**Background**

Technical schools teach robot programming on industrial arms that few of them can afford or house. They need a desktop six-axis robotic arm with a two-finger gripper. It should move like a factory robot, sit on an ordinary bench and be safe beside students. About 150 arms will be built a year.

**Goals**

- Carry 0.75 kg, gripped centrally, out to 380 mm from the shoulder axis.
- Move every axis at 45°/s or more with that load. Turn at the base through at least 280°.
- Return to a taught point within 2 mm at 380 mm reach.
- Know its pose at switch-on, without a homing run.
- Grip objects up to 18 mm wide. The gripper comes off by hand, without tools.
- Show no cable outside the arm, where students could catch it.
- When the supply is cut, stop driving without help from the computer. The loaded arm may sink, but no faster than 10°/s.

**Constraints**

- Parked, it fits a cupboard bay 350 mm long, 120 mm wide and 370 mm high.
- Mass: 2.5 kg at most, without the adapter.
- Supply: the schools' 12 V, 60 W adapter, with a 5.5 x 2.5 mm barrel plug. A latching stop switch sits in its lead.
- Computer link: USB, type B socket on the arm.
- Bench plates have four M4 screws on a 60 mm square. The arm may rely on them when it works.
- Indoor use, 10 to 40 °C.
- Cost aim: 1,100 euros an arm for parts and labour, and 10,000 euros for tooling in all.

The designer's answer:

## What the load asks of each joint

The links are 143 mm from shoulder to elbow and 156 mm from elbow to wrist (155 along, 19.5 across). The finger pads lie 127.5 mm beyond the wrist. That reaches 427 mm, so 380 mm is met with the elbow still bent.

I size the joints at full stretch. At the shoulder the payload asks 0.75 x 9.81 x 0.427 = 3.1 N m. The arm's own weight adds about 2.2 N m, from estimated link masses.

| Axis | Needs, N m | Rated / peak, N m | Speed |
|---|---|---|---|
| J1 base | 1 (full speed in 0.2 s) | 6.1 / 11.8 | 55°/s |
| J2 shoulder | 5.3 | 6.1 / 11.8 | 55°/s |
| J3 elbow | 2.9 | 4.0 / 7.8 | 82°/s |
| J4 forearm roll | 1.0 (wrist bent sideways) | 1.2 / 2.0 | 79°/s |
| J5 wrist | 1.0 | 1.3 / 3.2 | 90°/s |
| J6 tool roll | 0.2 (load 30 mm off axis) | 0.32 / 0.72 | 120°/s |

Rated torque is motor torque x ratio x efficiency. At J2 that is 0.14 x 60.5 x 0.72 = 6.1 N m.

## Choices that fix the layout

| Question | Chosen | Alternative, and why it loses |
|---|---|---|
| Reduction at J1, J2, J3, J5 | Belt and own cycloid stage | A plain gear motor with 1° of play moves 6.6 mm at 380 mm. Four bought strain wave sets would use up most of the cost aim |
| Pitch motors | Across the link, beside the joint | In line with J2, a 50 mm motor ends 82 mm from the middle; with 50 mm on the other side the arm is 132 mm wide, over the 120 allowed |
| Shells | Sintered nylon halves | Moulding needs a tool for each of 19 painted shapes, far over 10,000 euros |
| Holding at a stop | Short the motors | A friction brake on each pitch axis adds mass, width and cost; the brief lets the arm sink |

Each pitch joint is a fork. The near cheek holds belt and board; the reducer sits in the moving link's hub. The far cheek holds a hollow trunnion for the cable.

## A reducer that fits inside the joint

J1 and J2 share one cartridge: belt 16 to 44 teeth, then 22 ring pins, 60.5 to 1. J3 and J5 share a smaller one: 16 to 40 teeth and 16 pins, 40 to 1. Two opposed discs share the load.

The carrier is bolted to the motor plate. The cup turns the next link through four 3 mm dowels. At J2's peak each carries 11.8 / 0.0135 / 4 = 218 N, on 3 x 3.5 mm of nylon: 21 MPa, against about 48 that PA12 bears. Two 7 mm studs hold J2's plate against turning, with 11.8 / 0.0315 / 2 = 187 N each, or 13 MPa.

The cam bearings see an estimated 550 N at peak in the large size, against a static rating of 1040 N. In the small one it is 470 N against 710 N.

The discs have only 0.02 mm of play on the ring pins and 0.025 mm in the holes for the output pins. J1 has no weight to take up its play, and twice as much would give it (0.05 / 14.3 + 0.04 / 14.7) x 380 = 2.4 mm of free travel, more than the 2 mm allowed. Discs this close cost more. The pins must stand as true: one that is 0.01 mm out of place, as a reamed hole may be, takes up all the play on its side. So the pin holes in cups and carriers have to lie closer than that, and the model does not set this tolerance yet.

## Knowing the pose at switch-on

An encoder on the motor would need homing. So a brass tube, fixed in the cup, runs back through the hollow input shaft and carries a ring magnet beside the joint's board. J4 and J6 carry the magnet on the output shaft itself.

## Roll joints with a slip ring inside

J4 and J6 need little torque but a hollow shaft, so each has a gear motor and one spur pair. Peak tooth load is 2.0 / 0.0132 = 150 N at J4 and 0.72 / 0.014 = 51 N at J6. J4 gets alloy steel gears, J6 a steel pinion on a brass wheel.

One milled plate carries both motor and tail bearing, and so sets the gears' centre distance. J4's bearings stand 18 mm apart; the stretched arm puts about 115 N on the tail one.

## Cables out of sight

One four-wire bus runs from board to board. At J1, J2, J3 and J5 it lies in a slack coil of 14 mm radius that winds and unwinds. The roll shafts have no room for a coil, so an 8.5 mm slip ring sits in each.

Six motors at rated current take 3 x 1.1 + 0.45 + 0.35 + 0.25 = 4.35 A of the 5 A; the rest is for the gripper and the boards. The controller limits acceleration to stay under that.

## Keeping the arm in its base at 40 °C

J1 runs in two 35 x 47 x 7 bearings 44.5 mm apart: 5.3 / 0.0445 = 119 N each. The upper one is pressed into nylon with 0.09 mm. Over 20 K the nylon outgrows the steel by 47 x 0.0001 x 20 = 0.09 mm, and the grip is gone. A snap ring over the bearing keeps the arm from being lifted out.

## Gripper and hand lock

A servo pinion drives two racks, and the pads open 20 mm. Held torque gives 0.2 / 0.0048 / 2 = 21 N a finger, some 14 N after friction. Two silicone pads then hold 7.4 N from a friction of 0.27 up.

A ring turned 35° by its tab locks three lugs with a 70 N wave washer. That resists 70 x 0.0126 = 0.88 N m of tilt; the load asks 0.6.

## Materials and processes at 150 a year

| Pieces | Material | Process, and what it asks |
|---|---|---|
| Link shells, base, gripper | PA12 | Sintered, painted; 2 to 2.5 mm walls, bearing seats and dowel holes machined after |
| Oval covers, two shapes | ABS | Moulded: 300 and 600 a year repay two tools; 2° draft on the outer walls |
| Cups, carriers, hub, trunnions, roll shafts | Aluminium 6061-T6 | Turned, then drilled and reamed |
| Motor plates | Aluminium 6061-T6 | Four cut by laser, 2 mm; two milled, 5 mm |
| Cycloid discs | Wear steel, 450 HB | Milled; hard as sold, so no distortion from hardening |
| Eccentric shafts, J4 and J6 pinions, J4 wheel | 42CrMo4 | Turned; ground or hobbed |
| J6 wheel, gripper pinion | Brass C360 | Turned, hobbed |
| Encoder tubes | Brass C260 | Sawn from tube |

Motors, bearings, belts, pulleys, pins, slip rings, magnets and the servo are bought.

## Assembly and service

The J1 drive hangs in the base shell from below, and the foot closes it. The arm then stacks sideways: near halves with their drives, the elbow housing, far halves. The far trunnions slide into their bearings, so closing a fork takes no press. The forearm closes round the wrist in the same way. Belts, boards and covers follow, and the gripper comes last.

Four screws in the foot open the base. Covers open the joint boards and belts. Changing a pitch motor means parting its link, which I accept for the narrow arm.

## Check against the brief

| Target | Verdict |
|---|---|
| 0.75 kg at 380 mm | Met by calculation at 427 mm; J2 has only 13% in hand |
| 45°/s; 280° at the base | Met: 55°/s at the slowest; 320° |
| Return within 2 mm | Not met yet, and most at risk. The discs leave J1 (0.025 / 14.3 + 0.02 / 14.7) x 380 = 1.2 mm of free travel, which the output encoder sees but cannot hold. With the forearm level and rolled by 90°, J5 adds (0.025 / 11.5 + 0.02 / 10.5) x 127.5 = 0.5 mm. Of the 2 mm, these 1.7 mm leave 0.3 mm for the clearance of the bearings and the play of the motors' gears, and no sum shows yet that this is enough; free running and the return in that pose are to be tested. With the wrist bent 50° down instead, J4's gears add 0.08 / 13.2 x 98 = 0.6 mm and 1° of play in its motor 0.5 mm, over 2 mm with J1's: J4 needs a sprung split wheel, which the model lacks |
| Pose at switch-on | Met: absolute encoders on the outputs, no travel over one turn |
| 18 mm objects; gripper off by hand | Met: 20 mm; bayonet |
| No outside cable | Met along the arm; only the supply and USB leads plug into the base |
| Stop without the computer; sink under 10°/s | Each board shorts its own motor; sink rate not met yet: about 6°/s is estimated at J2, and J3 sinks (2.9 / 40²) / (5.3 / 60.5²) = 1.25 times as fast. At full stretch both together let the load sink about the shoulder at 6 + 7.5 x 284 / 427 = 11°/s. J2 needs a friction brake too, which the model lacks, and the supply has only 0.15 A left to release it; J4 and J5 need their own sums, and all is to be tested |
| Cupboard bay | Met: 297 long, 100 wide over the covers, 330 high |
| 2.5 kg | Estimated at 1.9 to 2.2 kg; to be weighed |
| 12 V, 60 W; USB; bench screws | Met: 4.35 A for the motors, 0.2 A for the boards and about 0.3 A for the holding servo, of 5 A; type B; four M4 on 60 mm |
| 10 to 40 °C | To be tested: at 40 °C J1's upper bearing has no grip left in its seat, only the snap ring over it, and motor heat comes on top; its outer ring has to be bonded in, or seated in metal |
| Cost | Not costed. Own reducers, brushed motors, sintered shells and only two moulds serve it; parts, labour and moulds have still to be priced |

Other weak spots: of the six axes only J1 has a hard stop, so the coils at J2, J3 and J5 rely on the controller, and on nothing once the supply is cut; these joints need stops too. The gaps have no seals. The gripper holds by its servo's current, so it may drop its load when the supply is cut, and hurt a student: there the arm misses the brief's call to be safe beside them. A spring must press the fingers shut with the 14 N a pad that the load asks, and the model has none. Before release its place in the gripper has to be worked out, and its force over the 10 mm that each finger moves. With friction it may need 21 N a finger, which is all that the servo can hold for good; the servo has to open the fingers against it, which is to be tested. Nor is a hand in the elbow's fold shown to be safe: 100 mm from J3 the peak torque presses it with 7.8 / 0.1 = 78 N. The harmless force, and the current limit that keeps to it, must be settled first. Stretched or loaded, the arm must be bolted down by the four M4 inserts in its foot.

design.py (build123d, millimetres) builds the pieces and their assembly, and ends with product, the parts list, where each made piece names the folder of its shop programs. Part 1 of 4:

FILE: design.py
"""A desktop six-axis arm with a two-finger gripper.

J1, J2, J3 and J5: gear motor, toothed belt and a cycloid cartridge whose encoder reads through its hollow shaft.
J4 and J6: gear motor and a spur pair on a hollow shaft with a slip ring, whose spindle a stay holds. Belts lie under the near covers, the bus under the far ones.
"""
import math
from collections import defaultdict
from functools import cache
from types import SimpleNamespace as Sizes

from build123d import *


SHOULDER_Z = 168  # J2 above the table
ARM_LENGTH = 143  # J2 to J3
ROLL_OFFSET = 19.5  # J3 to the line of J4
FOREARM_LENGTH = 155  # J3 to J5, along J4
TURN, LEAN, FOLD, PITCH, ROLL = 2, 35.4, 25, 53.5, 220  # J1; J2 from upright; J3 from folded flat; J5; J6
ELBOW_SWING = 240  # J3 opens this far from the fold

# ---- Shells in general
WALL = 2.5  # load-bearing walls
THIN = 2  # covers, bay rims, wrist and gripper
SEAM = 0.3  # edge break that marks a seam
SLIP = 0.3  # play between printed faces
LEAD = 0.4  # lead-in chamfer
PRESS = 0.01  # interference of a bearing in metal, k5 and N7
PRESS_PLASTIC = 0.09  # and in plastic
SLIDE = 0.01  # play of a bearing's ring that has to slide, H7 or g6
PRESS_SHAFT = 0.008  # of a small bearing on its ground shaft, k5
PRESS_PIN = 0.02  # of a dowel in aluminium
SLIP_PIN = 0.02  # play of a dowel in the part that comes off it, F7
COLLAR_PLAY = 0.04  # and in the nylon collar, whose holes stray further
DOWEL_ZONE = 0.02  # position of the dowel holes in carriers and their motor plates
PILOT_PLAY = 0.03  # of a carrier or a motor's boss in the hole that centres it
PIN_STOP = 0.5  # a pressed dowel stops on a ledge: beyond it the hole is this much smaller
BOND = 0.04  # play of a pulley or pinion on its D shaft, filled with a removable retaining compound
DRIVE_PIN = (3, 8)  # dowels that carry a joint's torque into its link
CLEAR = {1.6: 1.8, 2: 2.4, 2.5: 2.9, 3: 3.4, 4: 4.5}  # clearance holes, ISO 273
PITCHES = {1.6: 0.35, 2: 0.4, 2.5: 0.45, 3: 0.5, 4: 0.7}  # ISO 261 coarse
INSERT_LENGTH = {2: 3, 2.5: 4, 3: 5, 4: 6}  # heat-set inserts, in a hole of d + 1
SPOT, SPOT_DEPTH = 5.4, 1  # spot face under an ISO 7380 M2.5 head
PILOT = 1.7  # for a 2.2 tapping screw
POST = 7  # posts that take an insert
LUG = 6.4  # lugs and tongues that take a side screw
KEY_ROOT, KEY_TIP, KEY_DEPTH, KEY_LUG = 5.4, 4, 1.2, 4.2  # a wedge behind each screw of turret and collar takes the pull; a lug's end beyond its screw
SEAM_DOWEL, SEAM_WALL, SHORT_INSERT = (2.7, 4, 2.5), 1.5, 3  # a hollow dowel round each screw of a cap takes the pull: bore, outside, length; its length in the wall

# ---- Base
BASE_LEFT, BASE_RIGHT, BASE_TOP = -41.5, 62, 88
BASE_HALF = 43  # across
BASE_FACET, BASE_EDGE = 18, 4.5  # upright corner facets; chamfer round the top
SLOPE_Z, SLOPE_X = 55, 50.5  # the far end leans in from this height, to this x under the chamfer
FOOT_TOP, FOOT_RIM, FOOT_EDGE = 7, 1.3, 2.5
FOOT_FLOOR, PAD_HEIGHT, PAD = 4.5, 1.5, 10  # top of the floor; rubber feet
FOOT_SCREWS = [(x, side * y) for x, y in ((-31, 27.5), (50, 29)) for side in (-1, 1)]
BENCH_SQUARE, BENCH_X, BENCH_GAP = 60, 10, 0.4  # four M4 inserts to bolt it down; the feet give this far before their bosses bear
PADS = [(x, side * y) for x, y in ((-34, 14), (10, 37), (54, 14)) for side in (-1, 1)]
USB_X, USB_SLOT, USB_SILL = 10, 14.5, 25.5
JACK_X, JACK_SLOT, JACK_SILL = 27.5, 12, 27
SLOT_TOP = 39
STOP_RADII, STOP_FLOOR, STOP_LUG, STOP_TURN = (28.5, 32.5), 85.5, 15, 163  # J1's end stop: a lug of 15 degrees in an arc groove

# ---- Turret
TURRET_Z, TURRET_SEAM, TURRET_EDGE = 89, 95.5, 4
TURRET_HALF, TURRET_SIDE, TURRET_FACET = 39, 38, 17.5
TURRET_SHOULDER, TURRET_NECK, TURRET_BLEND = 120, 133, 16
TURRET_GAP = 135  # floor of the fork
TURRET_SCREW_X, TURRET_SCREW_Z = 18.5, 98.7
TURRET_FLARE = [(26.5, 43.5), (33, 38.2), (43, 20)]  # radius about the cover's lower end, half width

# ---- Upper arm: x along it from J2, z to the front
BARREL, BARREL_FACE = 30.8, 26.5
ARM_FRONT, ARM_BACK, ARM_BLEND = 22.5, 29.5, 30
ARM_FACE_FRONT, ARM_FACE_BACK = 15, 18  # the flat between the facets
ARM_SIDE, ARM_CREST = 31.5, 19  # half widths at the flat and at the crest
ARM_HEEL, ARM_NECK = 90, 104  # where the back runs into the cheek
ARM_RECESS = 33.5  # round the turret's cheek
ARM_FORK_GAP = 1  # between the fork's floor and the elbow housing
ARM_FLARE = [(22.8, 38), (29.5, 31.7), (37, 18)]
ARM_TIES = [(x, z) for x in (40, 61) for z in (10, -13)]  # screws from the far side

# ---- Elbow and wrist housings: the joint's axis is y, the cap lies toward -x
ELBOW = Sizes(top=45, bottom=-6, rear=23, corners=(21, 12), side=24, facet=11, low_facet=5, hub=23.1, axis=ROLL_OFFSET, wall=WALL,
              seam=-38.5, front=-66.5, edge=4.5, screw_x=-42.5, screw_z=(2.8, 29.5))
WRIST = Sizes(top=22, bottom=-31, rear=22, corners=(22, 18), side=21, facet=11, low_facet=11, hub=22.6, axis=0, wall=THIN,
              seam=-28, front=-48, edge=2, screw_x=-33, screw_z=(-16, 7))
WRIST_PIP = (0.5, -26.5, 5)  # x, z and diameter of the pip on the wrist's facet

# ---- Forearm: x from J5 toward the elbow
ROOT_HALF = 25.5
COLLAR_SEAM, COLLAR_BACK, COLLAR_EDGE = 81, 87.5, 4
ROOT_END, ROOT_NECK, FOREARM_GAP = 46, 37.5, 37.5
ROOT_SCREW_X, ROOT_SCREW_Z = 77.7, 11.4
FOREARM_FLARE = [(22.8, 35), (28.5, 24.2), (35, 12)]

# ---- Oval covers and the bays under them. Heights count from the face of the hub that the cheek holds.
BIG_OVAL = Sizes(radius=27, span=35.6, screw_r=24.2, screw_span=37.2)
SMALL_OVAL = Sizes(radius=23.2, span=46, screw_r=20.4, screw_span=37.2)
SHOULDER_HUB, ELBOW_HUB, WRIST_HUB = 29, 25, 22  # half widths
CHEEK_GAP, BAY_FLOOR, BAY_TOP, COVER_TOP = 0.8, 3, 15.5, 21
COVER_EDGE, COVER_SEAT, COVER_BOSS = 2.8, 3.6, 5.8
SPRUE, SPRUE_INSET, SPRUE_SHIFT = 2.8, 5.6, 11  # a cover's sprue stub hangs clear of the leads either way round: diameter; from its side; from its middle

# ---- Tool flange and gripper: z along the tool from J5, the fingers slide along x
FLANGE_D, FLANGE_BACK, FLANGE_FACE = 51, 49, 51.5
LOCK_FRONT, LOCK_EDGE = 58, 2.2
TAB_ANGLE, TAB_REACH, TAB_WIDTH, TAB_ROOT, TAB_THICK, LOCK_TRAVEL = 60, 34.5, 3.5, 7, 2, 35
HAND_D, HAND_SEAM, HAND_FRONT = 45, 65, 102.5
HAND_RIDGE = 3.5  # half width of the flat along each end
# z, half length, corner of the facet (x, y), half thickness, bulge of the facet
BELL = [(HAND_SEAM, 22.2, 15.9, 15.9, 22.5, 1.1), (71, 22.2, 15.8, 15.7, 22.1, 1.05), (78, 22, 15.3, 14.2, 19, 0.8),
        (86, 21.6, 14.8, 11.5, 13.8, 0.5), (94, 21.2, 14.5, 9.9, 10.9, 0.3), (HAND_FRONT, 21, 14.5, 9.6, 10.3, 0.3)]
FINGER_TIP, FINGER_WIDTH, FINGER_PAD, FINGER_SHOE = 131, 9, 14, 4
FINGER_GAP, FINGER_OPEN = 3, 7  # each pad from the middle as drawn; further travel outward
FINGER_INNER, FINGER_OUTER, FINGER_NOSE, PAD_LENGTH = 7, 19.5, 8.5, 7
GRIP_PAD = (1, 6)  # thickness and length of the silicone on each tip
SHOE_INNER, SHOE_OUTER = 5, 22

# ---- Cycloid cartridges, in a bay's frame. Bearings are (bore, outside, width), pins (diameter, length)
LARGE = Sizes(name="Large", cup=51, main=(35, 47, 7), cam=(12, 21, 5), journal=(10, 15, 4), rear=(10, 15, 4), pins=22, pin=(3, 16), pin_r=21,
              out_pin=(4, 18), out_r=14.3, bore=7, flat=4.4, tube=(5, 6), pulley=44, pilot=20, screw=3, screw_r=13.5, dowel_r=13.5)
SMALL = Sizes(name="Small", cup=41, main=(30, 37, 4), cam=(8, 16, 4), journal=(6, 13, 5), rear=(6, 13, 3.5), pins=16, pin=(2.5, 14), pin_r=17,
              out_pin=(3, 16), out_r=11.5, bore=3.5, flat=2.6, tube=(2, 3), pulley=40, pilot=9, screw=2.5, screw_r=8.8, dowel_r=12)
# At peak torque a cam takes 550 N (large) or 470 N (small), a journal 310 N or 280 N. The cam bearings are pressed on both rings, which holds
# the discs off the cup's floor, and are ordered with clearance for it; the shaft slides into the inner rings of its journal bearings.
INPUT_BEARINGS = {LARGE.cam: "6801, shielded, clearance C4, static rating 1040 N", LARGE.journal: "6700, shielded, clearance C3, static rating 435 N",
                  SMALL.cam: "618/8, open, clearance 20 to 28 um, static rating 710 N", SMALL.journal: "686, shielded, clearance 13 to 20 um, static rating 440 N",
                  SMALL.rear: "618/6, open, clearance 13 to 20 um, static rating 440 N"}
THROW, OUT_PINS, CUP_SCREWS = 0.7, 6, 4
DISC, DISC_PLAY, DISC_EDGE, DISC_MARK = 4, 0.01, 0.3, 1.5  # thickness; play on each side of a ring pin; lead-in of bore and holes; timing mark
CARRIER_NOSE, DISC_GAP, CAM_COLLAR, CUP_FLOOR, CUP_PILOT, CUP_WALL = 1, 0.35, 0.5, 5, 3, 3.5
CARRIER_PILOT, SHAFT_STEP = 1.5, 0.25  # the carrier's pilot in its plate; shoulder beside each journal
END_PLAY = 0.2  # of an eccentric shaft between its journal bearings
CARRIER_RIM, CARRIER_LAND, TUBE_PLAY = 1, 0.4, 0.03  # the shoulder for the main bearing, its flat top; play of the glued encoder tube

# ---- Belt stages: GT2, 6 wide
BELT_PITCH, BELT_WIDTH, BELT_BACK, BELT_LAND = 2, 6, 0.38, 0.254
BELT_TOOTH = [(0.22, 0.7), (0.48, 0.47), (0.6, 0)]  # half a tooth: along the belt, depth
MOTOR_TEETH = 16
PLATE, PULLEY_Z, PULLEY_WIDTH, PULLEY_FLANGE = 2, 6.7, 8, 0.6
TENSION = 0.6  # a motor slides this far each way in its slots
# A guard over each motor pulley in a bay keeps the leads off it and off the belt: its far end, the place of its clip, and its screws
BIG_GUARD = Sizes(name="Shoulder pulley guard", end=54, clip=49.5, screws=[(37, -15), (43, -15)])
SMALL_GUARD = Sizes(name="Small pulley guard", end=62, clip=52.5, screws=[(47, -14.5), (53, -14.5)])
GUARD_ROOF, GUARD_SKIRT, GUARD_HEM, GUARD_FOOT, GUARD_LEG = (15.2, 16.2), (9.2, 10.4), 7, 3, (43.5, 46.5)  # heights; half widths; the skirt's lower edge; thickness; from and to
GUARD_EAVE = 3  # radius of the edge over which the leads go down
BOARD_Z, MAGNET_Z, MAGNET_WIDTH = 15.7, 15.5, 3
MAGNET, SENSOR_R, BOARD_EDGE = 12, 8.7, 6.5  # outside of every encoder magnet; sensor and board from the axis, for 50 mT or more all round

# ---- Gear motors, as sold: the shaft is the z axis, the case lies at -z, `offset` toward +x; `seat` is where pulley or pinion sits
MOTOR_25 = Sizes(name="25 mm motor", d=25, flats=25, length=50, gearbox=19, offset=5, boss=(7, 1.8), shaft=4, seat=3.7, reach=11.7, screw=2.5, holes=8.5, grip=4,
                 rpm=550, torque=0.14, peak=0.27, grams=92, sold="spur gear motor 25 mm, offset shaft in ball bearings, 12 V, 550 rpm, 0.14 N m, 1.1 A")
MOTOR_20 = Sizes(name="20 mm motor", d=20, flats=20, length=42, gearbox=17, offset=0, boss=(7, 1.8), shaft=4, seat=3.7, reach=11.7, screw=2.5, holes=7.5, grip=4,
                 rpm=600, torque=0.045, peak=0.11, grams=43, sold="spur gear motor 20 mm, 12 V, 600 rpm, 0.045 N m, 0.45 A")
MOTOR_16 = Sizes(name="16 mm motor", d=16, flats=16, length=42, gearbox=18, offset=0, boss=(6, 1.8), shaft=3, seat=2.4, reach=7.4, screw=2, holes=5.5, grip=4,
                 rpm=48, torque=0.36, peak=0.6, grams=34, sold="planetary gear motor 16 mm, shaft in ball bearings, 12 V, 48 rpm, 0.36 N m, 0.35 A")
MOTOR_12 = Sizes(name="12 mm motor", d=12, flats=10, length=24, gearbox=9, offset=0, boss=(4, 0.8), shaft=3, seat=4.2, reach=10, screw=1.6, holes=4.5, grip=1.5,
                 rpm=80, torque=0.09, peak=0.2, grams=10, sold="micro metal gear motor N20, high power, 12 V, 80 rpm, 0.09 N m, 0.25 A")
SHAFT_FLAT, TERMINALS, WASHER = 0.5, 2.5, (1.7, 4, 0.3)  # the washer is ISO 7089 for M1.6
CYCLOID_YIELD, SPUR_YIELD = 0.72, 0.9  # efficiency of belt and cycloid together; of a spur pair

# ---- The four belt drives: belt length, and in the bay's frame the cable window (x, y, slant), the plate's screws and its studs
J1 = Sizes(name="Base", gear=LARGE, motor=MOTOR_25, belt=156, turn=180)
J2 = Sizes(name="Shoulder", gear=LARGE, motor=MOTOR_25, belt=150, turn=0, oval=BIG_OVAL, guard=BIG_GUARD, window=(41, 17.3, 45), fix=[(-15, 15), (26, 18)], studs=[(30.5, 8)])
J3 = Sizes(name="Elbow", gear=SMALL, motor=MOTOR_25, belt=170, turn=0, oval=SMALL_OVAL, guard=SMALL_GUARD, window=(51.5, 16.3, -18), fix=[(-13, 13), (30, 15)], studs=[(39, 7.5)])
J5 = Sizes(name="Wrist", gear=SMALL, motor=MOTOR_20, belt=158, turn=0, oval=SMALL_OVAL, guard=SMALL_GUARD, window=(48.5, 15, 0), fix=[(-13, 13), (28, 15.5)], studs=[(34.5, 7)])
WINDOW = (11.5, 6)  # passes a bus plug
STUD, STUD_PRESS = 7, 0.04  # two studs on the bay's floor take the joint's torque from the plate
MOTOR_NOTCH = 21  # J2's motor hole opens this wide through the end of the bay's floor
TURRET_TIES, FOREARM_TIES = (50, 16.3), (58.5, 11.5)
TIE_SPIGOT, TIE_SEAT = 4.9, 2.5  # the far half's spigot in the near half's post; height of the screw's seat
BASE_MOUTH, BASE_AZIMUTH = 33, 40  # J1's cartridge: height of its mouth; direction of its motor
BASE_POSTS, BASE_WEBS = [(-33, -11), (-10, 33.5), (11, 34), (52, -9)], (180, 90, 90, 0)  # the J1 plate hangs on these; direction of each one's web
BASE_PLATE = [(-38, -17.5, 6), (57, -17.5, 6), (57, 5.5, 8), (39.5, 38.5, 7), (-15, 38.5, 8), (-38, -6, 8)]
BASE_BEARING_Z, HUB_WAIST, HUB_SHOULDER, HUB_SCREW = 77.5, 33, 38, 40
SNAP_RING, SNAP_GAP = (2.3, 1.5), 6  # a snap ring SB 47 over J1's upper bearing keeps the arm in the base: width and thickness; gap between its ends
SNAP_GROOVE = (48.2, 1.6)  # diameter and width of the groove for SB 47
BASE_LEAD_HOLE = (35, -3, 8)  # x, y and diameter of the way for the motor's leads through the J1 plate
STANDOFF, STANDOFF_THREAD = (4, 11, 3), 5  # two carry J1's board on its motor plate, beside the carrier: across flats, length, M2 stud; depth of the thread

# ---- Far side of J2, J3 and J5: a hollow trunnion for the bus
FAR_BEARING = (20, 27, 4)
TRUNNION_BORE, TRUNNION_NECK, TRUNNION_FLANGE, TRUNNION_THICK, TRUNNION_SCREW_R = 15, 22, 34, 3, 14.3

# ---- Roll drives: z forward along the axis from J3 or J5, x upward
# The wheel lies between the front bearing, in the cap, and the tail bearing, in the motor plate; `web` is the plate under the motor.
J4 = Sizes(name="Forearm", shell=ELBOW, bearing=(20, 27, 4), seat=62, module=0.6, teeth=44, pinion=12, face=7, width=7, motor=MOTOR_16, angle=33, turn=0,
           plate_z=44.7, web=2, slip_z=60.5, screws=[(-13.5, 12.5), (-13.5, -12.5), (11.5, -13.5)], pins=[(-18, 0), (17.5, -6)], pegs=[(12.5, -3), (16.5, -13)],
           plate=[(22.5, -11, 3), (22.5, 11.5, 3), (17, 17, 3), (-15, 17, 3), (-22, 10, 3), (-22, -10, 3), (-15, -17, 3), (16.5, -17, 3)])
J6 = Sizes(name="Tool", shell=WRIST, bearing=(15, 21, 4), seat=43.5, module=0.5, teeth=56, pinion=14, face=5, width=4, motor=MOTOR_12, angle=156, turn=-156,
           plate_z=29.2, web=1.5, slip_z=35.5, screws=[(15, 9.5), (-14, -11.5)], pins=[(15, -9.5), (-19.5, -5)], pegs=[(-13.5, -3.5), (-7.5, -11)],
           plate=[(19.5, -9, 3), (19.5, 9, 3), (14, 14.5, 3), (-23, 14.5, 3), (-23, -8, 3), (-16.5, -14.5, 3), (14, -14.5, 3)])
SHIFT, BACKLASH, GEAR_ROOM = 0.3, 0.04, 0.5
ROLL_PLATE, MOTOR_RELIEF, PLATE_PIN = 5, 16.4, (3, 10)  # thickness; the recess for the motor; dowels that set the gears' distance
TAIL_BEARING, TAIL_PROUD, PINION_BEARING = (10, 15, 4), 0.8, (5, 9, 3)  # the first stands proud of the plate; the second carries J4's pinion
TAIL_SPRING = (12.4, 14.7, 0.2, 0.9)  # a wave washer preloads both bearings: bore, outside, sheet, working height
TAIL, TAIL_FLAT, TAIL_BORE, TAIL_MARGIN = 13, 5.8, 6.2, 1.2  # the wheel's seat and its flat; way for the slip ring's stay; shaft behind the circlip
TAIL_PLAY = 0.06  # under the wheel, filled with retaining compound
PINION_BORE = (MOTOR_16.shaft + BOND, MOTOR_16.shaft / 2 - SHAFT_FLAT + BOND / 2)  # diameter, and flat from the axis
CLIP, CLIP_GROOVE, CLIP_SLOT = 1, 9.6, 1.1  # DIN 471, 10 x 1
ROLL_MAGNET = (8, 4)  # bore and width
SLIP_RING, SLIP_ROTOR, SLIP_PLAY = (8.5, 11), (4, 3), 0.05  # a capsule slip ring, glued in each shaft: diameter and length of case and rotor
SLIP_FLATS = (3, 2.5)  # two flats on its spindle: across, length
STAY_TUBE, STAY_ARM = (3, 5.4), (2, 1)  # the stay that holds the spindle: bore and outside of its tube; its arm's thickness, and how far its side lies past the axis
STAY_POST, STAY_FOOT, STAY_PEG = ((8.7, 12.5), (-4, 0.5)), (5, 4), 3  # the post, between circlip and motor; width and height of the foot; length of its pegs
STAY_PLAY, STAY_GAP = 0.2, 0.5  # of the fork on the flats and of a peg in the plate; to magnet, housing and both ends of the flats
ROLL_FLANGE, ROLL_FLANGE_Z, ROLL_SCREW_R = 32, (67, 71.5), 12.5  # J4's shaft under the collar

# ---- Tool lock and the gripper's inside
LOCK_BORE, LOCK_ROOM, LOCK_SCREW_R, LOCK_SEAT = 40, 56.4, 23.3, 56.5
LOCK_SPRING = (33.2, 39.6, 0.5, 1.9)  # a wave washer presses the ring on the lugs with 70 N, and keeps it where it is set: bore, outside, sheet, working height
LOCK_SPRING_Z = LOCK_ROOM - LOCK_SPRING[3]  # floor of its rebate
RING_PLAY, RING_TOP, TAB_TOP, TAB_SLOT = 0.25, 55.5, 55.2, 55.8
SPIGOT, BAYONET_R, BAYONET_WIDTHS, BAYONET_TOP = 26, 16.2, (9.5, 7, 7), 53.5  # one lug is wider, so that the gripper goes in one way only
BAYONET_ANGLE, BAYONET_RAMP, DOWEL_R, DOWEL = 90, (2, 0.6), 13.7, (2.5, 4)
NOSE_D, NOSE_TOP, NOSE_THREAD = 22, 57, 6  # the flange's nose, which the flange board closes; depth of its two M2 holes
NOSE_POCKET, NOSE_FLOOR = (12, 18, 3), 50.5  # room for that board's parts and the slack of the slip ring's leads: x, y, corner radius
CONTACTS, CONTACT_PITCH, CONTACT_HEIGHT = 5, 2.54, 3  # spring pins under the tool board, in a row along y; their working height
HAND_BACK, HAND_FLOOR, HAND_GROOVE_Z = 58.3, 61, 62.2
HAND_SCREWS = [(10, 14.5), (10, -14.5)]
SERVO = Sizes(x=(-17, 6), width=12, z=(65.3, 90), ears=(82, 83.5), holes=(-19.5, 8.5), spline=4, teeth=20)
GRIP_MODULE, GRIP_TEETH, GRIP_BACKLASH, GRIP_Z = 0.8, 12, 0.1, (90.8, 97.5)
SERVO_X = math.pi * GRIP_MODULE  # the pinion stands one tooth off the middle, so that the servo fits and both fingers are alike
SERRATION_PLAY, HORN_SEAT, HORN_RECESS = 0.02, 93.3, 5  # the pinion on the servo's spline, and its screw
RACK_X, RACK_BACK, RACK_CORNER, RACK_LEDGE = (-12.3, 7.3), 7.6, 1.5, 1.5
GUIDE_PLAY, RACK_PLAY = 0.1, 0.15  # on each face of a finger's milled guide; on each face of the racks' sintered channel
TONGUE, TONGUE_Z, WING, WING_X, GUIDE_Z = 5, 98, 9, (3.2, 10), 100.3

# ---- Boards
JOINT_BOARD, JOINT_BOARD_HOLES = (30, 30, 1), [(13.5, 5.5), (13.5, -5.5)]
BUS_SOCKET_Y, MOTOR_SOCKET, MOTOR_SOCKET_AT = 7.4, (6.1, 6.8, 2), (5.5, 13.5)  # bus in and out at the far end, the motor at one side; all side entry
ROLL_BOARD = [(-4.6, -4.6), (-10, -4.6), (-10, -14.5), (14, -14.5), (19, -9.5), (19, 9.5), (14, 14.5), (-4.6, 14.5), (-4.6, 4.6)]
ROLL_THICK, ROLL_BOARD_HOLES, SPACER = 1, [(7.3, 11.4), (7.3, -11.4)], (2.2, 4, 3)
ROLL_SOCKET, ROLL_IN, ROLL_OUT = (6, 12.5, 3.8), (12.4, -6), (-3.2, -10.5)  # bus in and out, top entry
ROLL_MOTOR_SOCKET, ROLL_MOTOR_AT = (4.2, 4, 2.9), (16.5, 0.5)
MAIN_BOARD, MAIN_BOARD_Z, MAIN_THICK = ((-22, 42), (-39.8, -19)), 25.4, 1.6
MAIN_HOLES = [(-2, -36), (39, -22.2), (-18.5, -36)]
BUS_SOCKET, BUS_SOCKET_X = (7.5, 13.5, 2), -14
FLANGE_THICK, FLANGE_BOARD_HOLES = 1, [(-8.3, 1.5), (8.3, 1.5)]  # off the middle, so that the board goes on one way only
FLANGE_SOCKET, FLANGE_SOCKET_Y = (4.2, 8, 2.9), 2.8  # side entry, on its underside
TOOL_BOARD, TOOL_BOARD_FLAT, SERVO_SOCKET, SERVO_SOCKET_Y = (22, 1), 10, (4.2, 5, 2.9), 7.7
USB_SHELL, JACK_BODY, SOCKET_FRONT = (12, 16.3, 11), (9, 14.5, 11), -42.5  # USB type B; barrel socket 5.5 x 2.5
JACK_PIN_Y = SOCKET_FRONT + 13.7
USB_LEGS = [(USB_X + side * 6, SOCKET_FRONT + 10.3) for side in (-1, 1)]
JACK_LEGS = [(JACK_X, JACK_PIN_Y, 0), (JACK_X, JACK_PIN_Y - 6, 0), (JACK_X + 4.7, JACK_PIN_Y - 3, 90)]
BUS, SLIP_LEAD, SLIP_WIRE, LEAD_WIRE = 2.5, 2, 0.65, 1  # diameters of the four-core bus, of a slip ring's lead and each of its six wires, and of a motor's wire
COIL_R, COIL_ANGLE, PLUG_GRIP = 14, 405, 1.5  # the slack coil of the bus at J1, J2, J3 and J5; how far a plug stands out of its socket
COIL_HAND = {"Shoulder": -1, "Elbow": 1, "Wrist": -1}  # 1 is anticlockwise: each joint's longer travel winds its coil up, to a radius of 8.8 at the least

# ---- Clips that hold the bus beside the joints: place, heading, way out of the wall, height over it
CLIPS = {"Foot": ((19, -13, 6.9), (-1, 0.45, 0), (0, 0, 1), 2.6), "Foot in": ((-19, 5, 8.5), (0.4, 1, -0.3), (0, 0, 1), 4.8),
         **{g.name: ((g.clip, 0, GUARD_ROOF[1] + BUS / 2), (0, 1, 0), (0, 0, 1), BUS / 2) for g in (BIG_GUARD, SMALL_GUARD)},
         "Turret": ((12, 18, 103.5), (1, 0, 0), (0, 0, 1), 8.5),
         "Shoulder": ((26, -15, 10), (-1, 0, 0), (0, 0, 1), 7.2), "Upper arm": ((40, 10, -2.5), (1, 0, 0), (0, -1, 0), 11),
         "Elbow": ((34, 14, 10), (-1, 0, 0), (0, 0, 1), 7.2), "Elbow in": ((8, 9.5, 0), (1, 0, 0), (0, 1, 0), 12),
         "Forearm": ((66, -5.5, 13), (-0.55, -0.35, 0.75), (0, 1, 0), 18.2),
         "Wrist": ((32, -14, 10), (-1, 0, 0), (0, 0, 1), 7.2), "Wrist in": ((0, 8.5, -8), (0, 0, -1), (0, 1, 0), 8)}


HERE = Location()
AT_TURRET = Rot(0, 0, TURN)
AT_ARM = AT_TURRET * Pos(0, 0, SHOULDER_Z) * Rot(0, LEAN - 90, 0)
AT_ELBOW = AT_ARM * Pos(ARM_LENGTH, 0, 0) * Rot(0, FOLD, 0)
AT_FOREARM = AT_ELBOW * Pos(-FOREARM_LENGTH, 0, ROLL_OFFSET)
AT_WRIST = AT_FOREARM * Rot(0, PITCH, 0)
FORWARD = Rot(0, -90, 0)  # z along a roll axis, x upward
AT_HAND = AT_WRIST * FORWARD * Rot(0, 0, ROLL)
AT_SERVO = Pos(SERVO_X, 0, 0)  # in the hand
FLIP = Rot(180, 0, 0)
NEAR, FAR = -1, 1
ADD, CUT, KEEP = Mode.ADD, Mode.SUBTRACT, Mode.INTERSECT


def facing(origin, normal, x=(1, 0, 0)):
    return Plane(origin, x_dir=x, z_dir=normal).location


def sideways(x, half, z, side):
    """A place on the near or far side of a link, with z pointing out of it."""
    return facing((x, side * half, z), (0, side, 0))


# A bay's frame lies on the hub's face, with z outward and x toward the motor.
def shoulder_bay(side):
    return facing((0, side * SHOULDER_HUB, SHOULDER_Z), (0, side, 0), (0, 0, -1))


def elbow_bay(side):
    return facing((ARM_LENGTH, side * ELBOW_HUB, 0), (0, side, 0), (-1, 0, 0))


def wrist_bay(side):
    return sideways(0, WRIST_HUB, 0, side)


# ======== Features that many pieces share
def polar(radius, angle):
    return radius * math.cos(math.radians(angle)), radius * math.sin(math.radians(angle))


def ring_of(radius, count, first=0):
    return [polar(radius, first + 360 * k / count) for k in range(count)]


def spots(points, frame=HERE, z=0):
    return [frame * Pos(x, y, z) for x, y in points]


def rod(d, z0, z1, places=(HERE,), mode=ADD):
    """Adds, or cuts, a cylinder along z at each place."""
    with Locations(*[p * Pos(0, 0, (z0 + z1) / 2) for p in places]):
        Cylinder(d / 2, abs(z1 - z0), mode=mode)


def bore(d, z0, z1, places=(HERE,)):
    rod(d, z0, z1, places, CUT)


def block(xs, ys, zs, places=(HERE,), mode=ADD):
    """Adds, or cuts, a box between the given limits at each place."""
    with Locations(*[p * Pos(*[sum(span) / 2 for span in (xs, ys, zs)]) for p in places]):
        Box(*[abs(b - a) for a, b in (xs, ys, zs)], mode=mode)


def outline(points, plane=Plane.XY):
    """A polygon; a corner given as (x, y, radius) is rounded."""
    with BuildSketch() as sketch:
        with BuildLine():
            Polyline([p[:2] for p in points], close=True)
        make_face()
        for x, y, radius in [p for p in points if len(p) > 2]:
            fillet(sketch.vertices().sort_by_distance((x, y, 0))[0], radius)
    return plane.location * sketch.face()


def prism(face, start, end, mode=ADD, way=(0, 0, 1)):
    extrude(Pos(Vector(way) * start) * face, amount=end - start, dir=way, mode=mode)


def turned(profile, places=(HERE,), mode=ADD):
    """Revolves a profile of (radius, z) about z at each place."""
    solid = Solid.revolve(outline(profile, Plane.XZ), 360, Axis.Z)
    add([p * solid for p in places], mode=mode)


def sector(radii, z0, z1, angle, mode=ADD):
    """Adds, or cuts, a piece of a ring, its middle on +x."""
    section = outline([(radii[0], z0), (radii[1], z0), (radii[1], z1), (radii[0], z1)], Plane.XZ)
    revolve(Rot(0, 0, -angle / 2) * section, Axis.Z, angle, mode=mode)


def inset(points, by):
    """A convex polygon, given anticlockwise, with every side moved inward."""
    moved = []
    for a, b, c in zip(points[-1:] + points, points, points[1:] + points[:1]):
        u, v = (Vector(b) - Vector(a)).normalized(), (Vector(c) - Vector(b)).normalized()
        shift = Vector(-u.Y - v.Y, u.X + v.X) * (by / (1 + u.dot(v)))
        moved.append((b[0] + shift.X, b[1] + shift.Y))
    return moved


def octagon(x0, x1, y0, y1, facet):
    return [(x0 + facet, y0), (x1 - facet, y0), (x1, y0 + facet), (x1, y1 - facet), (x1 - facet, y1), (x0 + facet, y1), (x0, y1 - facet), (x0, y0 + facet)]


def faceted(rows, plane=Plane.XY, mode=ADD):
    """A ruled loft through polygons, given as (height on the plane, points)."""
    loft([outline(points, plane.offset(height)) for height, points in rows], ruled=True, mode=mode)


def oval(size, less=0, frame=HERE, z=0):
    with BuildSketch() as sketch:
        with Locations((size.span / 2, 0)):
            SlotCenterToCenter(size.span, 2 * (size.radius - less))
    return frame * Pos(0, 0, z) * sketch.face()


def oval_prism(size, less, frame, z0, z1, mode=ADD):
    extrude(oval(size, less, frame, z0), amount=z1 - z0, dir=Plane(frame).z_dir, mode=mode)


def oval_screws(size):
    beside = [(size.span / 2 + k * size.screw_span / 2, side * size.screw_r) for k in (-1, 1) for side in (-1, 1)]
    return [(-size.screw_r, 0), (size.span + size.screw_r, 0), *beside]


def across(points, half, mode=ADD):
    """Extrudes a side view, given in x and z, to both sides."""
    prism(outline(points, Plane.XZ), -half, half, mode, (0, 1, 0))


def flare(rows, x, z):
    """The blend from a link's side up to the round end of a cheek: a body of revolution about y."""
    (r0, y0), (r1, y1), (r2, y2) = rows
    with BuildPart() as part:
        turned([(0, -y0), (r0, -y0), (r1, -y1, 12), (r2, -y2), (r2, y2), (r1, y1, 12), (r0, y0), (0, y0)], [sideways(x, 0, z, NEAR)])
    return part.part


# ======== Outer bodies. With a wall given, each is the room inside.
def base_plan(right=BASE_RIGHT):
    plan = octagon(BASE_LEFT, BASE_RIGHT, -BASE_HALF, BASE_HALF, BASE_FACET)
    return [(right, y + math.copysign(x - right, y)) if x > right else (x, y) for x, y in plan]


@cache
def base_body(wall=0):
    upright, leaning = inset(base_plan(), wall), inset(base_plan(SLOPE_X), wall)
    with BuildPart() as body:
        faceted([(FOOT_TOP - wall, upright), (SLOPE_Z - wall / 4, upright), (BASE_TOP - BASE_EDGE - wall / 2, leaning),
                 (BASE_TOP - wall, inset(leaning, BASE_EDGE - wall / 2))])
    return body.part


def turret_plan(less=0):
    return inset(octagon(-TURRET_HALF, TURRET_HALF, -TURRET_SIDE, TURRET_SIDE, TURRET_FACET), less)


@cache
def turret_body(wall=0):
    neck, wide = BIG_OVAL.radius - 0.1 - wall, TURRET_HALF - 0.05 - wall
    top = TURRET_GAP - wall if wall else SHOULDER_Z - 20
    right = [(wide - 0.4, TURRET_SEAM + SEAM / 3 - 2 * wall), (wide, TURRET_SHOULDER - wall / 2)]
    right += [(neck + 1, top)] if wall else [(neck, TURRET_NECK, TURRET_BLEND), (neck, top)]
    with BuildPart() as body:
        prism(outline(turret_plan(wall)), TURRET_SEAM - wall, top)
        if not wall:
            add(flare(TURRET_FLARE, 0, SHOULDER_Z - BIG_OVAL.span))
        across(right + [(-p[0], *p[1:]) for p in right[::-1]], 60, KEEP)
        if not wall:
            oval_prism(BIG_OVAL, 0, shoulder_bay(NEAR), -2 * SHOULDER_HUB - BAY_TOP, BAY_TOP)
            block((-60, 60), (-SHOULDER_HUB - CHEEK_GAP, SHOULDER_HUB + CHEEK_GAP), (TURRET_GAP, SHOULDER_Z + 60), mode=CUT)
    return body.part


def waisted(radius, front, back, y):
    """Side view of the upper arm at y: the barrel, blended into two straight edges."""
    with BuildSketch() as sketch:
        Circle(radius)
        with Locations((ARM_NECK / 2, (front - back) / 2)):
            Rectangle(ARM_NECK, front + back)
        fillet([v for v in sketch.vertices() if 1 < v.X < radius and abs(math.hypot(v.X, v.Y) - radius) < 1e-3], ARM_BLEND)
    return Plane.XZ.offset(-y).location * sketch.face()


def elbow_sweep(more):
    """Cuts the fork of the upper arm: all that the elbow housing sweeps."""
    half, reach = ELBOW_HUB + CHEEK_GAP, ELBOW.top + ARM_FORK_GAP + more
    at_elbow = Pos(ARM_LENGTH, 0, 0)
    bore(2 * reach, -half - 4 * more, half + 4 * more, [at_elbow * Rot(90, 0, 0)])
    block((-100, 0), (-half - 4 * more, half + 4 * more), (ELBOW.bottom - 1.2 - more, 40), [at_elbow * Rot(0, FOLD, 0)], CUT)
    extrude(at_elbow * Rot(0, FOLD + ELBOW_SWING, 0) * outline(housing_plan(ELBOW, -1 - more), Plane.YZ), amount=-60, mode=CUT)  # bent over backward


@cache
def arm_body(wall=0):
    crest = (BARREL - wall, ARM_FRONT - wall, ARM_BACK - wall, ARM_CREST - wall / 2)
    flat = (BARREL_FACE - wall / 2, ARM_FACE_FRONT - wall / 2, ARM_FACE_BACK - wall / 2, ARM_SIDE - wall)
    with BuildPart() as body:
        loft([waisted(r, front, back, side * y) for (r, front, back, y), side in ((flat, NEAR), (crest, NEAR), (crest, FAR), (flat, FAR))], ruled=True)
        if not wall:
            add(flare(ARM_FLARE, ARM_LENGTH - SMALL_OVAL.span, 0))
        front, back, neck = ARM_FRONT - wall, ARM_BACK - wall, SMALL_OVAL.radius - 4 - wall
        across([(-40, -40), (50, -40), (50, -back), (ARM_HEEL - wall, -back), (ARM_NECK - wall, -neck),
                (ARM_NECK - wall, front), (50, front), (50, 40), (-40, 40)], 60, KEEP)
        for side in (NEAR, FAR):  # recess in which the turret's cheek lies
            face = sideways(0, SHOULDER_HUB - wall, 0, side)
            turned([(0, 0), (BIG_OVAL.radius + 2 + wall, 0), (ARM_RECESS + wall, ARM_SIDE - SHOULDER_HUB + 0.1), (0, ARM_SIDE - SHOULDER_HUB + 0.1)], [face], CUT)
            block((-40, BIG_OVAL.radius + 0.6 + wall), (-40, 40), (0, 5), [face], CUT)
        if not wall:
            oval_prism(SMALL_OVAL, 0, elbow_bay(NEAR), -2 * ELBOW_HUB - BAY_TOP, BAY_TOP)
        elbow_sweep(wall * 0.9)
    return body.part


def housing_plan(size, less=0):
    """Section of the elbow or wrist housing, in y and z."""
    right = [(size.side - size.low_facet, size.bottom), (size.side, size.bottom + size.low_facet), (size.side, size.top - size.facet), (size.side - size.facet, size.top)]
    return inset(right + [(-y, z) for y, z in right[::-1]], less)


@cache
def housing_body(wrist, wall=0):
    size, hub_face = (WRIST, WRIST_HUB) if wrist else (ELBOW, ELBOW_HUB)
    slant, keel = wall * math.tan(math.radians(22.5)), size.bottom - size.facet + size.low_facet  # keel: where a lower facet as wide as the upper would end

    def view(less, y):
        top, bottom = (max(radius - less, 1) - 0.1 for radius in size.corners)
        points = [(size.seam - wall, keel + less), (size.rear - less, keel + less, bottom), (size.rear - less, size.top - less, top), (size.seam - wall, size.top - less)]
        return outline(points, Plane.XZ.offset(-y))

    crest, flat = size.side - size.facet - slant, size.side - wall
    with BuildPart() as body:
        loft([view(size.facet + slant, -flat), view(wall, -crest), view(wall, crest), view(size.facet + slant, flat)], ruled=True)
        if keel < size.bottom:
            block((-60, 60), (-60, 60), (keel - 1, size.bottom + wall), mode=CUT)
        hub, face = size.hub - wall, hub_face - (2 * wall if wall else 0)
        rod(2 * hub, -face, face, [Rot(90, 0, 0)])
        if not wall:  # the sides swell to the hub
            with BuildPart(mode=Mode.PRIVATE) as swell:
                turned([(0, -face + 0.1), (hub, -face + 0.1), (hub + 3, -flat + 0.1), (hub + 4, -crest), (hub + 4, crest), (hub + 3, flat - 0.1), (hub, face - 0.1), (0, face - 0.1)], [Rot(90, 0, 0)])
                prism(view(0.2, 0), -face, face, KEEP, (0, 1, 0))
                block((size.seam + 1, 60), (-face, face), (size.bottom + 0.2, size.top), mode=KEEP)
            add(swell.part)
    return body.part


@cache
def cap_body(wrist):
    size = WRIST if wrist else ELBOW
    with BuildPart() as body:
        faceted([(size.front, housing_plan(size, size.edge)), (size.front + size.edge, housing_plan(size)),
                 (size.seam - 2 * SEAM, housing_plan(size)), (size.seam, housing_plan(size, 2 * SEAM))], Plane.YZ)
    return body.part


def root_plan(less=0):
    return inset(octagon(-ELBOW.side, ELBOW.side, -ROOT_HALF, ROOT_HALF, ELBOW.facet), less)


@cache
def forearm_body(wall=0):
    neck = SMALL_OVAL.radius - 1.5 - wall
    with BuildPart() as body:
        prism(outline(root_plan(wall), Plane.YZ), FOREARM_GAP + wall, COLLAR_SEAM + wall, way=(1, 0, 0))
        if not wall:
            add(flare(FOREARM_FLARE, SMALL_OVAL.span, 0))
        upper = [(COLLAR_SEAM + wall, ROOT_HALF - wall), (ROOT_END + wall, ROOT_HALF - wall), (ROOT_NECK + wall, neck)]
        across(upper + [(x, -z) for x, z in upper[::-1]], 60, KEEP)
        if not wall:
            oval_prism(SMALL_OVAL, 0, wrist_bay(NEAR), -2 * WRIST_HUB - BAY_TOP, BAY_TOP)
            block((-40, FOREARM_GAP), (-WRIST_HUB - CHEEK_GAP, WRIST_HUB + CHEEK_GAP), (-40, 40), mode=CUT)
    return body.part


def bell_section(z, length, x, y, thick, bulge, wall):
    ridge, corner = Vector(length - wall, HAND_RIDGE - wall / 4), Vector(x - wall * 0.55, y - wall * 0.85)
    chord = (corner - ridge).normalized()
    crown = (ridge + corner) / 2 + Vector(chord.Y, -chord.X) * bulge
    with BuildSketch() as sketch:
        with BuildLine():
            for way in (1, -1):
                a, b, c = ((way * p.X, way * p.Y) for p in (ridge, crown, corner))
                Line((a[0], -a[1]), a)
                ThreePointArc(a, b, c)
                ThreePointArc(c, (0, way * (thick - wall)), (-c[0], c[1]))
                ThreePointArc((-c[0], c[1]), (-b[0], b[1]), (-a[0], a[1]))
        make_face()
    return Pos(0, 0, z) * sketch.face()


@cache
def bell_body(wall=0):
    with BuildPart() as body:
        loft([bell_section(*row, wall) for row in BELL])
    return body.part


# ======== Sizes that follow from those above
def levels(gear):
    """Heights in a cartridge: the carrier's inner face, the underside of each cam and of the disc in its middle, the cup's floor and its back."""
    lip, width = -gear.main[2] - CARRIER_NOSE, gear.cam[2]
    first = lip - DISC_GAP - width
    second = first - CAM_COLLAR - width
    return Sizes(lip=lip, cams=(first, second), discs=[low + (width - DISC) / 2 for low in (first, second)], floor=second - DISC_GAP, back=second - DISC_GAP - CUP_FLOOR)


def shoulder_of(bearing, ring):
    """Diameter of a shoulder that touches only the inner (0) or only the outer (1) ring."""
    return round(bearing[0] + (bearing[1] - bearing[0]) * (0.28, 0.72)[ring], 1)


def pitch_radius(teeth):
    return teeth * BELT_PITCH / (2 * math.pi)


def belt_centres(drive):
    r1, r2 = pitch_radius(drive.gear.pulley), pitch_radius(MOTOR_TEETH)
    free = drive.belt - math.pi * (r1 + r2)
    return (free + math.sqrt(free ** 2 - 8 * (r1 - r2) ** 2)) / 4


def cup_angle(drive):
    """How far the driven link stands turned in the bay's frame, as drawn."""
    return {"Base": BASE_AZIMUTH - TURN, "Shoulder": 180 - LEAN, "Elbow": 180 - FOLD, "Wrist": -PITCH}[drive.name]


def input_angle(drive):
    return cup_angle(drive) * drive.gear.pins % 360


def motor_seat(drive):
    return Pos(belt_centres(drive), 0, BAY_FLOOR) * Rot(0, 0, drive.turn)


def roll_levels(drive):
    """Heights in a roll drive: the plate's front, the motor's face, and the backs of pinion, wheel, tail bearing, circlip, magnet and board."""
    front = drive.plate_z + ROLL_PLATE
    pinion, tail = front - drive.web + drive.motor.seat, drive.plate_z - TAIL_PROUD
    return Sizes(front=front, motor=front - drive.web, pinion=pinion, wheel=pinion + (drive.face - drive.width) / 2, room=pinion + drive.face + LEAD,
                 tail=tail, clip=tail - CLIP, magnet=tail - CLIP - TAIL_MARGIN - ROLL_MAGNET[1], board=drive.plate_z - SPACER[2] - ROLL_THICK)


def pinion_centre(drive):
    return polar(drive.module * (drive.teeth + drive.pinion) / 2, drive.angle)


def roll_motor_seat(drive):
    return Pos(*pinion_centre(drive), roll_levels(drive).motor) * Rot(0, 0, drive.angle + drive.turn)


def motor_screws(motor):
    return [(motor.offset, side * motor.holes) for side in (-1, 1)]


def both_sides(points):
    return [(x, side * y) for x, y in points for side in (-1, 1)]


def cup_screws(gear):
    return ring_of(gear.screw_r, CUP_SCREWS, 45)


def cup_dowels(gear):
    return ring_of(gear.dowel_r, CUP_SCREWS)


def carrier_screws(gear):
    return [polar(gear.out_r, angle) for angle in (30, 150, 210, 330)]


def carrier_dowels(gear):
    return ring_of(gear.out_r, 2, 90)


def carrier_hole(gear):
    """In a bay's floor."""
    return gear.main[0] + PRESS + PILOT_PLAY


def plate_screws(drive, frame):
    return [p * FLIP for p in spots(both_sides(drive.fix), frame, BAY_FLOOR - PLATE)]


def trunnion_screws(frame):
    return [p * FLIP for p in spots(ring_of(TRUNNION_SCREW_R, 3, 60), frame, CHEEK_GAP)]


def board_posts():
    return [(BOARD_EDGE + x, y) for x, y in JOINT_BOARD_HOLES]


def roll_axis(drive):
    return Pos(0, 0, drive.shell.axis) * FORWARD


def roll_board(drive):
    """A roll joint's board lies behind the motor plate, round the magnet, away from the motor, its parts toward the rear."""
    return facing((0, 0, drive.plate_z - SPACER[2]), (0, 0, -1), (-1 if drive is J4 else 1, 0, 0))


def roll_board_screws(drive):
    return [tuple(p.position)[:2] for p in spots(ROLL_BOARD_HOLES, roll_board(drive))]


def stay_screw(drive):
    """Midway between the pegs of the slip ring's stay."""
    return tuple((a + b) / 2 for a, b in zip(*drive.pegs))


def cap_screws(size, depth):
    return [sideways(size.screw_x, size.side - depth, z, side) for side in (NEAR, FAR) for z in size.screw_z]


def cap_seats(size, depth=0):
    """Where the heads of a cap's screws bear, or so much deeper."""
    return cap_screws(size, size.wall - SEAM_WALL + depth)


def turret_screws(side, depth):
    return [sideways(way * TURRET_SCREW_X, TURRET_SIDE - depth, TURRET_SCREW_Z, side) for way in (-1, 1)]


def root_screws(side, depth):
    return [sideways(ROOT_SCREW_X, ELBOW.side - depth, way * ROOT_SCREW_Z, side) for way in (-1, 1)]


def root_wedges(side):
    """They lie across the forearm."""
    return [p * Rot(0, 0, 90) for p in root_screws(side, WALL)]

TIES = {"Turret": [(way * TURRET_TIES[1], SHOULDER_Z - TURRET_TIES[0]) for way in (-1, 1)], "Upper arm": ARM_TIES, "Forearm": both_sides([FOREARM_TIES])}
BASE_BAY = facing((0, 0, BASE_MOUTH), (0, 0, -1), (*polar(1, BASE_AZIMUTH), 0))
BASE_BOARD = BASE_BAY * Pos(BOARD_EDGE, 0, BAY_FLOOR + PLATE + STANDOFF[1])
BASE_PLATE_Z = BASE_MOUTH - BAY_FLOOR - PLATE
BASE_PLATE_BAY = Pos(0, 0, -BASE_PLATE_Z) * BASE_BAY * Pos(0, 0, BAY_FLOOR)  # the bay's floor, seen from the J1 plate
BENCH_SCREWS = [(BENCH_X + i * BENCH_SQUARE / 2, j * BENCH_SQUARE / 2) for i in (-1, 1) for j in (-1, 1)]
HUB_Z = (BASE_MOUTH - levels(LARGE).back, BASE_BEARING_Z + LARGE.main[2])
HUB_SEAT = HUB_Z[0] - (CUP_FLOOR - 0.2) + HUB_SCREW
SLOTS = [(USB_X, USB_SLOT, USB_SILL), (JACK_X, JACK_SLOT, JACK_SILL)]
BAYONETS = [Rot(0, 0, BAYONET_ANGLE + 120 * k) for k in range(3)]
TOOL_DOWELS = ring_of(DOWEL_R, 3, BAYONET_ANGLE)[1:]  # under the two narrow lugs
LOCK_SCREWS = ring_of(LOCK_SCREW_R, 4, 45)
COLLAR_SCREWS, COLLAR_DOWELS = ring_of(ROLL_SCREW_R, 4, 45), ring_of(ROLL_SCREW_R, 2)
HUB_DOWEL, CARRIER_DOWEL = DRIVE_PIN[1] - CUP_WALL, DRIVE_PIN[1] - PLATE  # a drive pin is pressed this far into cup or hub, and into a carrier
HUB_PILOT = HUB_DOWEL + 2  # the hole under it in the hub
TONGUE_THICK = SEAM_DOWEL[2] - SEAM_WALL + SHORT_INSERT  # a housing's tongue holds the dowel's end, and the insert under it
ROOT_LUG = KEY_DEPTH + INSERT_LENGTH[2.5] + 2.2  # how far a lug of the collar reaches inward


# ======== Features of the shells, all
def pin_ledge(d, depth):
    """How deep a hole is reamed, so that the dowel's chamfer meets the ledge when it is `depth` in."""
    return depth - 0.1 * d + PIN_STOP / 2


def pin_holes(d, depth, through, places):
    """A hole for a pressed dowel under each place, with a ledge to stop on."""
    bore(d - PRESS_PIN, -pin_ledge(d, depth), 0, places)
    bore(d - PIN_STOP, -through, 0, places)


def insert_holes(d, places):
    """A hole for a heat-set insert under each place, with room for the screw's tip."""
    bore(d + 1, -INSERT_LENGTH[d], 0, places)
    bore(CLEAR[d], -INSERT_LENGTH[d] - 2.2, 0, places)


def spot_faced(places, through):
    """A button head's seat at each place, and the hole under it."""
    bore(SPOT, 0, 4, places)
    bore(CLEAR[2.5], -through, 0, places)


def countersunk(d, places, through):
    """Seats for ISO 10642, flush at each place."""
    head, r = 1.12 * d, CLEAR[d] / 2
    turned([(0, 0.5), (head, 0.5), (head, 0), (r, r - head), (r, -through), (0, -through)], places, CUT)


def clip_place(name):
    at, heading, out, _ = CLIPS[name]
    along = Vector(heading).normalized()
    return facing(at, Vector(out) - along * along.dot(Vector(out)), along)


def cable_clip(name, frame=HERE, lip=2):
    """A post with an open eye, into which the bus is pressed."""
    place, d = frame * clip_place(name), SLIP_LEAD if name == "Forearm" else BUS
    block((-1.5, 1.5), (-2.6, 2.6), (-CLIPS[name][3], lip), [place])
    bore(d - 0.1, -1.5, 1.5, [place * Rot(0, 90, 0)])
    block((-1.5, 1.5), (-0.38 * d, 0.38 * d), (0, lip), [place], CUT)


def wedges(places, mode):
    """The wedge on a half shell, or its groove in a lug; the screw draws them tight."""
    section = outline([(-KEY_ROOT / 2, 0), (-KEY_TIP / 2, -KEY_DEPTH), (KEY_TIP / 2, -KEY_DEPTH), (KEY_ROOT / 2, 0)], Plane.YZ)
    for place in places:
        extrude(place * section, amount=LUG / 2, both=True, mode=mode)


def bearing_seat(bearing, frame, depth, through):
    """A seat for the outer ring under the frame's origin, with a lead-in and a shoulder."""
    r, shoulder = (bearing[1] - PRESS_PLASTIC) / 2, shoulder_of(bearing, 1) / 2
    turned([(0, 0), (r + LEAD, 0), (r, -LEAD), (r, -depth), (shoulder, -depth), (shoulder, -through), (0, -through)], [frame], CUT)


def cartridge_seat(gear, frame):
    """The sleeve that takes a cartridge, and the wall that it is screwed to."""
    back, r = levels(gear).back, (gear.cup + SLIP) / 2
    rod(2 * r + 2 * 1.8, back - CUP_WALL, 0, [frame])
    turned([(0, 0), (r + LEAD, 0), (r, -LEAD), (r, back), (0, back)], [frame], CUT)
    bore(gear.pilot + SLIP, back - CUP_WALL, back, [frame])
    bore(CLEAR[gear.screw], back - CUP_WALL, back, spots(cup_screws(gear), frame))
    bore(DRIVE_PIN[0] + SLIP_PIN, back - CUP_WALL, back, spots(cup_dowels(gear), frame))


def far_seat(frame):
    rod(FAR_BEARING[1] + 2 * WALL, -FAR_BEARING[2] - 1.5, 0, [frame])
    bearing_seat(FAR_BEARING, frame, FAR_BEARING[2], FAR_BEARING[2] + 1.5)


def bay(drive, bay_of, side):
    """Hollows a cheek: rim, bosses for the cover, cable window; the plate's studs and the holes for motor and carrier near, the trunnion's far."""
    size, motor, frame = drive.oval, drive.motor, bay_of(side)
    slid_in = bay_of(NEAR) * motor_seat(drive) * Pos(motor.offset - TENSION, 0, 0)  # the fork's floor is hollowed for the motor, slid inward to take its belt
    bore(motor.d + 2 * SLIP, -motor.length - SLIP, -BAY_FLOOR, [slid_in])
    oval_prism(size, 0.5, frame, CHEEK_GAP, BAY_FLOOR)
    oval_prism(size, THIN, frame, BAY_FLOOR, BAY_TOP, CUT)
    rod(COVER_BOSS, BAY_FLOOR, BAY_TOP, spots(oval_screws(Sizes(**{**vars(size), "screw_r": size.screw_r - 0.2})), frame))
    insert_holes(2.5, spots(oval_screws(size), frame, BAY_TOP))
    x, y, slant = drive.window
    with BuildSketch() as window:
        with Locations((x, -side * y)):
            SlotOverall(*WINDOW, rotation=-side * slant)
    extrude(frame * Pos(0, 0, -6) * window.sketch, amount=BAY_FLOOR + 6, mode=CUT)
    if side == NEAR:
        r, cone = carrier_hole(drive.gear) / 2, CARRIER_RIM + CARRIER_LAND + SLIP
        turned([(0, 0), (r + cone, 0), (r, cone), (r, BAY_FLOOR), (0, BAY_FLOOR)], [frame], CUT)
        r, top = (STUD + STUD_PRESS) / 2, BAY_FLOOR + PLATE + LEAD
        turned([(0, BAY_FLOOR), (r, BAY_FLOOR), (r, top - LEAD), (r - LEAD, top), (0, top)], spots(both_sides(drive.studs), frame))
        bore(motor.d + 2 * TENSION + 2 * SLIP + 0.1, -2 * BAY_FLOOR, 0, [frame * motor_seat(drive) * Pos(motor.offset, 0, 0)])
        bore(CLEAR[2], BAY_FLOOR - 0.7, BAY_FLOOR, spots(drive.guard.screws, frame))
        rod(5, BAY_FLOOR, BOARD_Z, spots(board_posts(), frame))
        bore(PILOT, BOARD_Z - 7, BOARD_Z, spots(board_posts(), frame))
        countersunk(2, plate_screws(drive, frame), PLATE)
    else:
        bore(TRUNNION_NECK + SLIP, 0, BAY_FLOOR, [frame])
        countersunk(2.5, trunnion_screws(frame), BAY_FLOOR - CHEEK_GAP)
        cable_clip(drive.name, frame)


def ties(link, side, reach):
    """Posts across a link: an insert in the near half, a spigot and the screw's well in the far one."""
    places = [sideways(x, 0, z, FAR) for x, z in TIES[link]]
    rod(POST, 0, side * reach, places)
    if side == NEAR:
        bore(TIE_SPIGOT + SLIP, -1.2, 0, places)
        insert_holes(2.5, [p * Pos(0, 0, -1.2) for p in places])
    else:
        rod(TIE_SPIGOT, -1.2, 0, places)
        bore(CLEAR[2.5], -1.2, TIE_SEAT, places)
        bore(SPOT - 0.2, TIE_SEAT, reach + 2, places)


def half_of(outer, inner, side):
    add(outer)
    add(inner, mode=CUT)
    block((-300, 300), (0, side * 100), (-300, 300), mode=KEEP)


# ======== Base
def make_foot_plate():
    rim = inset(base_plan(), -FOOT_RIM)
    with BuildPart() as foot:
        faceted([(PAD_HEIGHT, inset(rim, 0.5)), (PAD_HEIGHT + 0.5, rim), (FOOT_TOP - FOOT_EDGE, rim), (FOOT_TOP, inset(base_plan(), -0.2))])
        prism(outline(inset(base_plan(), WALL + SLIP)), FOOT_TOP, FOOT_TOP + 2)  # lip inside the shell
        prism(outline(inset(base_plan(), WALL + SLIP + 1.5)), FOOT_FLOOR, FOOT_TOP + 2, CUT)
        rod(10, FOOT_FLOOR, FOOT_TOP, spots(FOOT_SCREWS))
        bore(8 + 2 * SLIP, FOOT_TOP, FOOT_TOP + 2, spots(FOOT_SCREWS))
        for x, width, sill in SLOTS:  # the strips under the sockets
            block((x - width / 2 + SLIP, x + width / 2 - SLIP), (-BASE_HALF, -BASE_HALF + WALL), (FOOT_TOP, sill - SLIP))
            block((x - 1, x + 1), (-BASE_HALF + WALL, -BASE_HALF + 7), (FOOT_FLOOR, MAIN_BOARD_Z - 4))
        cable_clip("Foot", Rot(0, 0, BASE_AZIMUTH))
        cable_clip("Foot in")
        rod(10, BENCH_GAP, BENCH_GAP + 10, spots(BENCH_SCREWS))
        turned([(0, FOOT_FLOOR), (4.1, FOOT_FLOOR), (2.75, MAIN_BOARD_Z), (0, MAIN_BOARD_Z)], spots(MAIN_HOLES))  # posts for the main board
        bore(PILOT, MAIN_BOARD_Z - 7, MAIN_BOARD_Z, spots(MAIN_HOLES))
        insert_holes(4, [p * FLIP for p in spots(BENCH_SCREWS, z=BENCH_GAP)])
        bore(6.4, PAD_HEIGHT, FOOT_TOP - 3, spots(FOOT_SCREWS))
        bore(CLEAR[3], PAD_HEIGHT, FOOT_TOP, spots(FOOT_SCREWS))
    return foot.part


def make_base_shell():
    with BuildPart() as shell:
        add(base_body())
        add(base_body(WALL), mode=CUT)
        rod(LARGE.main[1] + 7, BASE_BEARING_Z - 2, BASE_TOP - 1)  # boss of the upper J1 bearing
        for angle in (0, 90, 135, 180, 225, 270, 315):  # ribs under the top
            reach = BASE_HALF - 3.5 if angle % 90 == 0 else BASE_HALF + 1
            block((LARGE.main[1] / 2 + 2, reach), (-1, 1), (BASE_BEARING_Z - 2, BASE_TOP - WALL - (1.2 if angle % 90 else -0.2)), [Rot(0, 0, angle)])
        with BuildPart():  # webbed posts for the J1 drive
            rod(8, BASE_PLATE_Z + PLATE, BASE_TOP, spots(BASE_POSTS))
            block((0, 12), (-1.5, 1.5), (BASE_PLATE_Z + PLATE, BASE_TOP), [p * Rot(0, 0, turn) for p, turn in zip(spots(BASE_POSTS), BASE_WEBS)])
            add(base_body(WALL / 2), mode=KEEP)
        rod(2 * STOP_RADII[1] + 2 * THIN, STOP_FLOOR - THIN, BASE_TOP - 1)  # groove for the turret's stop lug
        sector((STOP_RADII[0] - SLIP, STOP_RADII[1] + SLIP), STOP_FLOOR, BASE_TOP, 2 * STOP_TURN + STOP_LUG, CUT)
        insert_holes(3, [p * FLIP for p in spots(BASE_POSTS, z=BASE_PLATE_Z + PLATE)])
        bearing_seat(LARGE.main, Pos(0, 0, BASE_TOP), BASE_TOP - BASE_BEARING_Z, BASE_TOP - BASE_BEARING_Z + WALL)
        bore(SNAP_GROOVE[0], HUB_Z[1], HUB_Z[1] + SNAP_GROOVE[1])  # groove for the snap ring
        rod(8, FOOT_TOP, FOOT_TOP + 10, spots(FOOT_SCREWS))
        insert_holes(3, [p * FLIP for p in spots(FOOT_SCREWS, z=FOOT_TOP)])
        for x, width, _ in SLOTS:
            slot = [(x - width / 2, 0), (x + width / 2, 0), (x + width / 2, SLOT_TOP, 1.5), (x - width / 2, SLOT_TOP, 1.5)]
            prism(outline(slot, Plane.XZ), -BASE_HALF - 1, -BASE_HALF + WALL + 1, CUT, (0, 1, 0))
    return shell.part


def standoff_holes():
    """In the J1 plate."""
    return [tuple(p.position)[:2] for p in spots(board_posts(), BASE_BAY)]
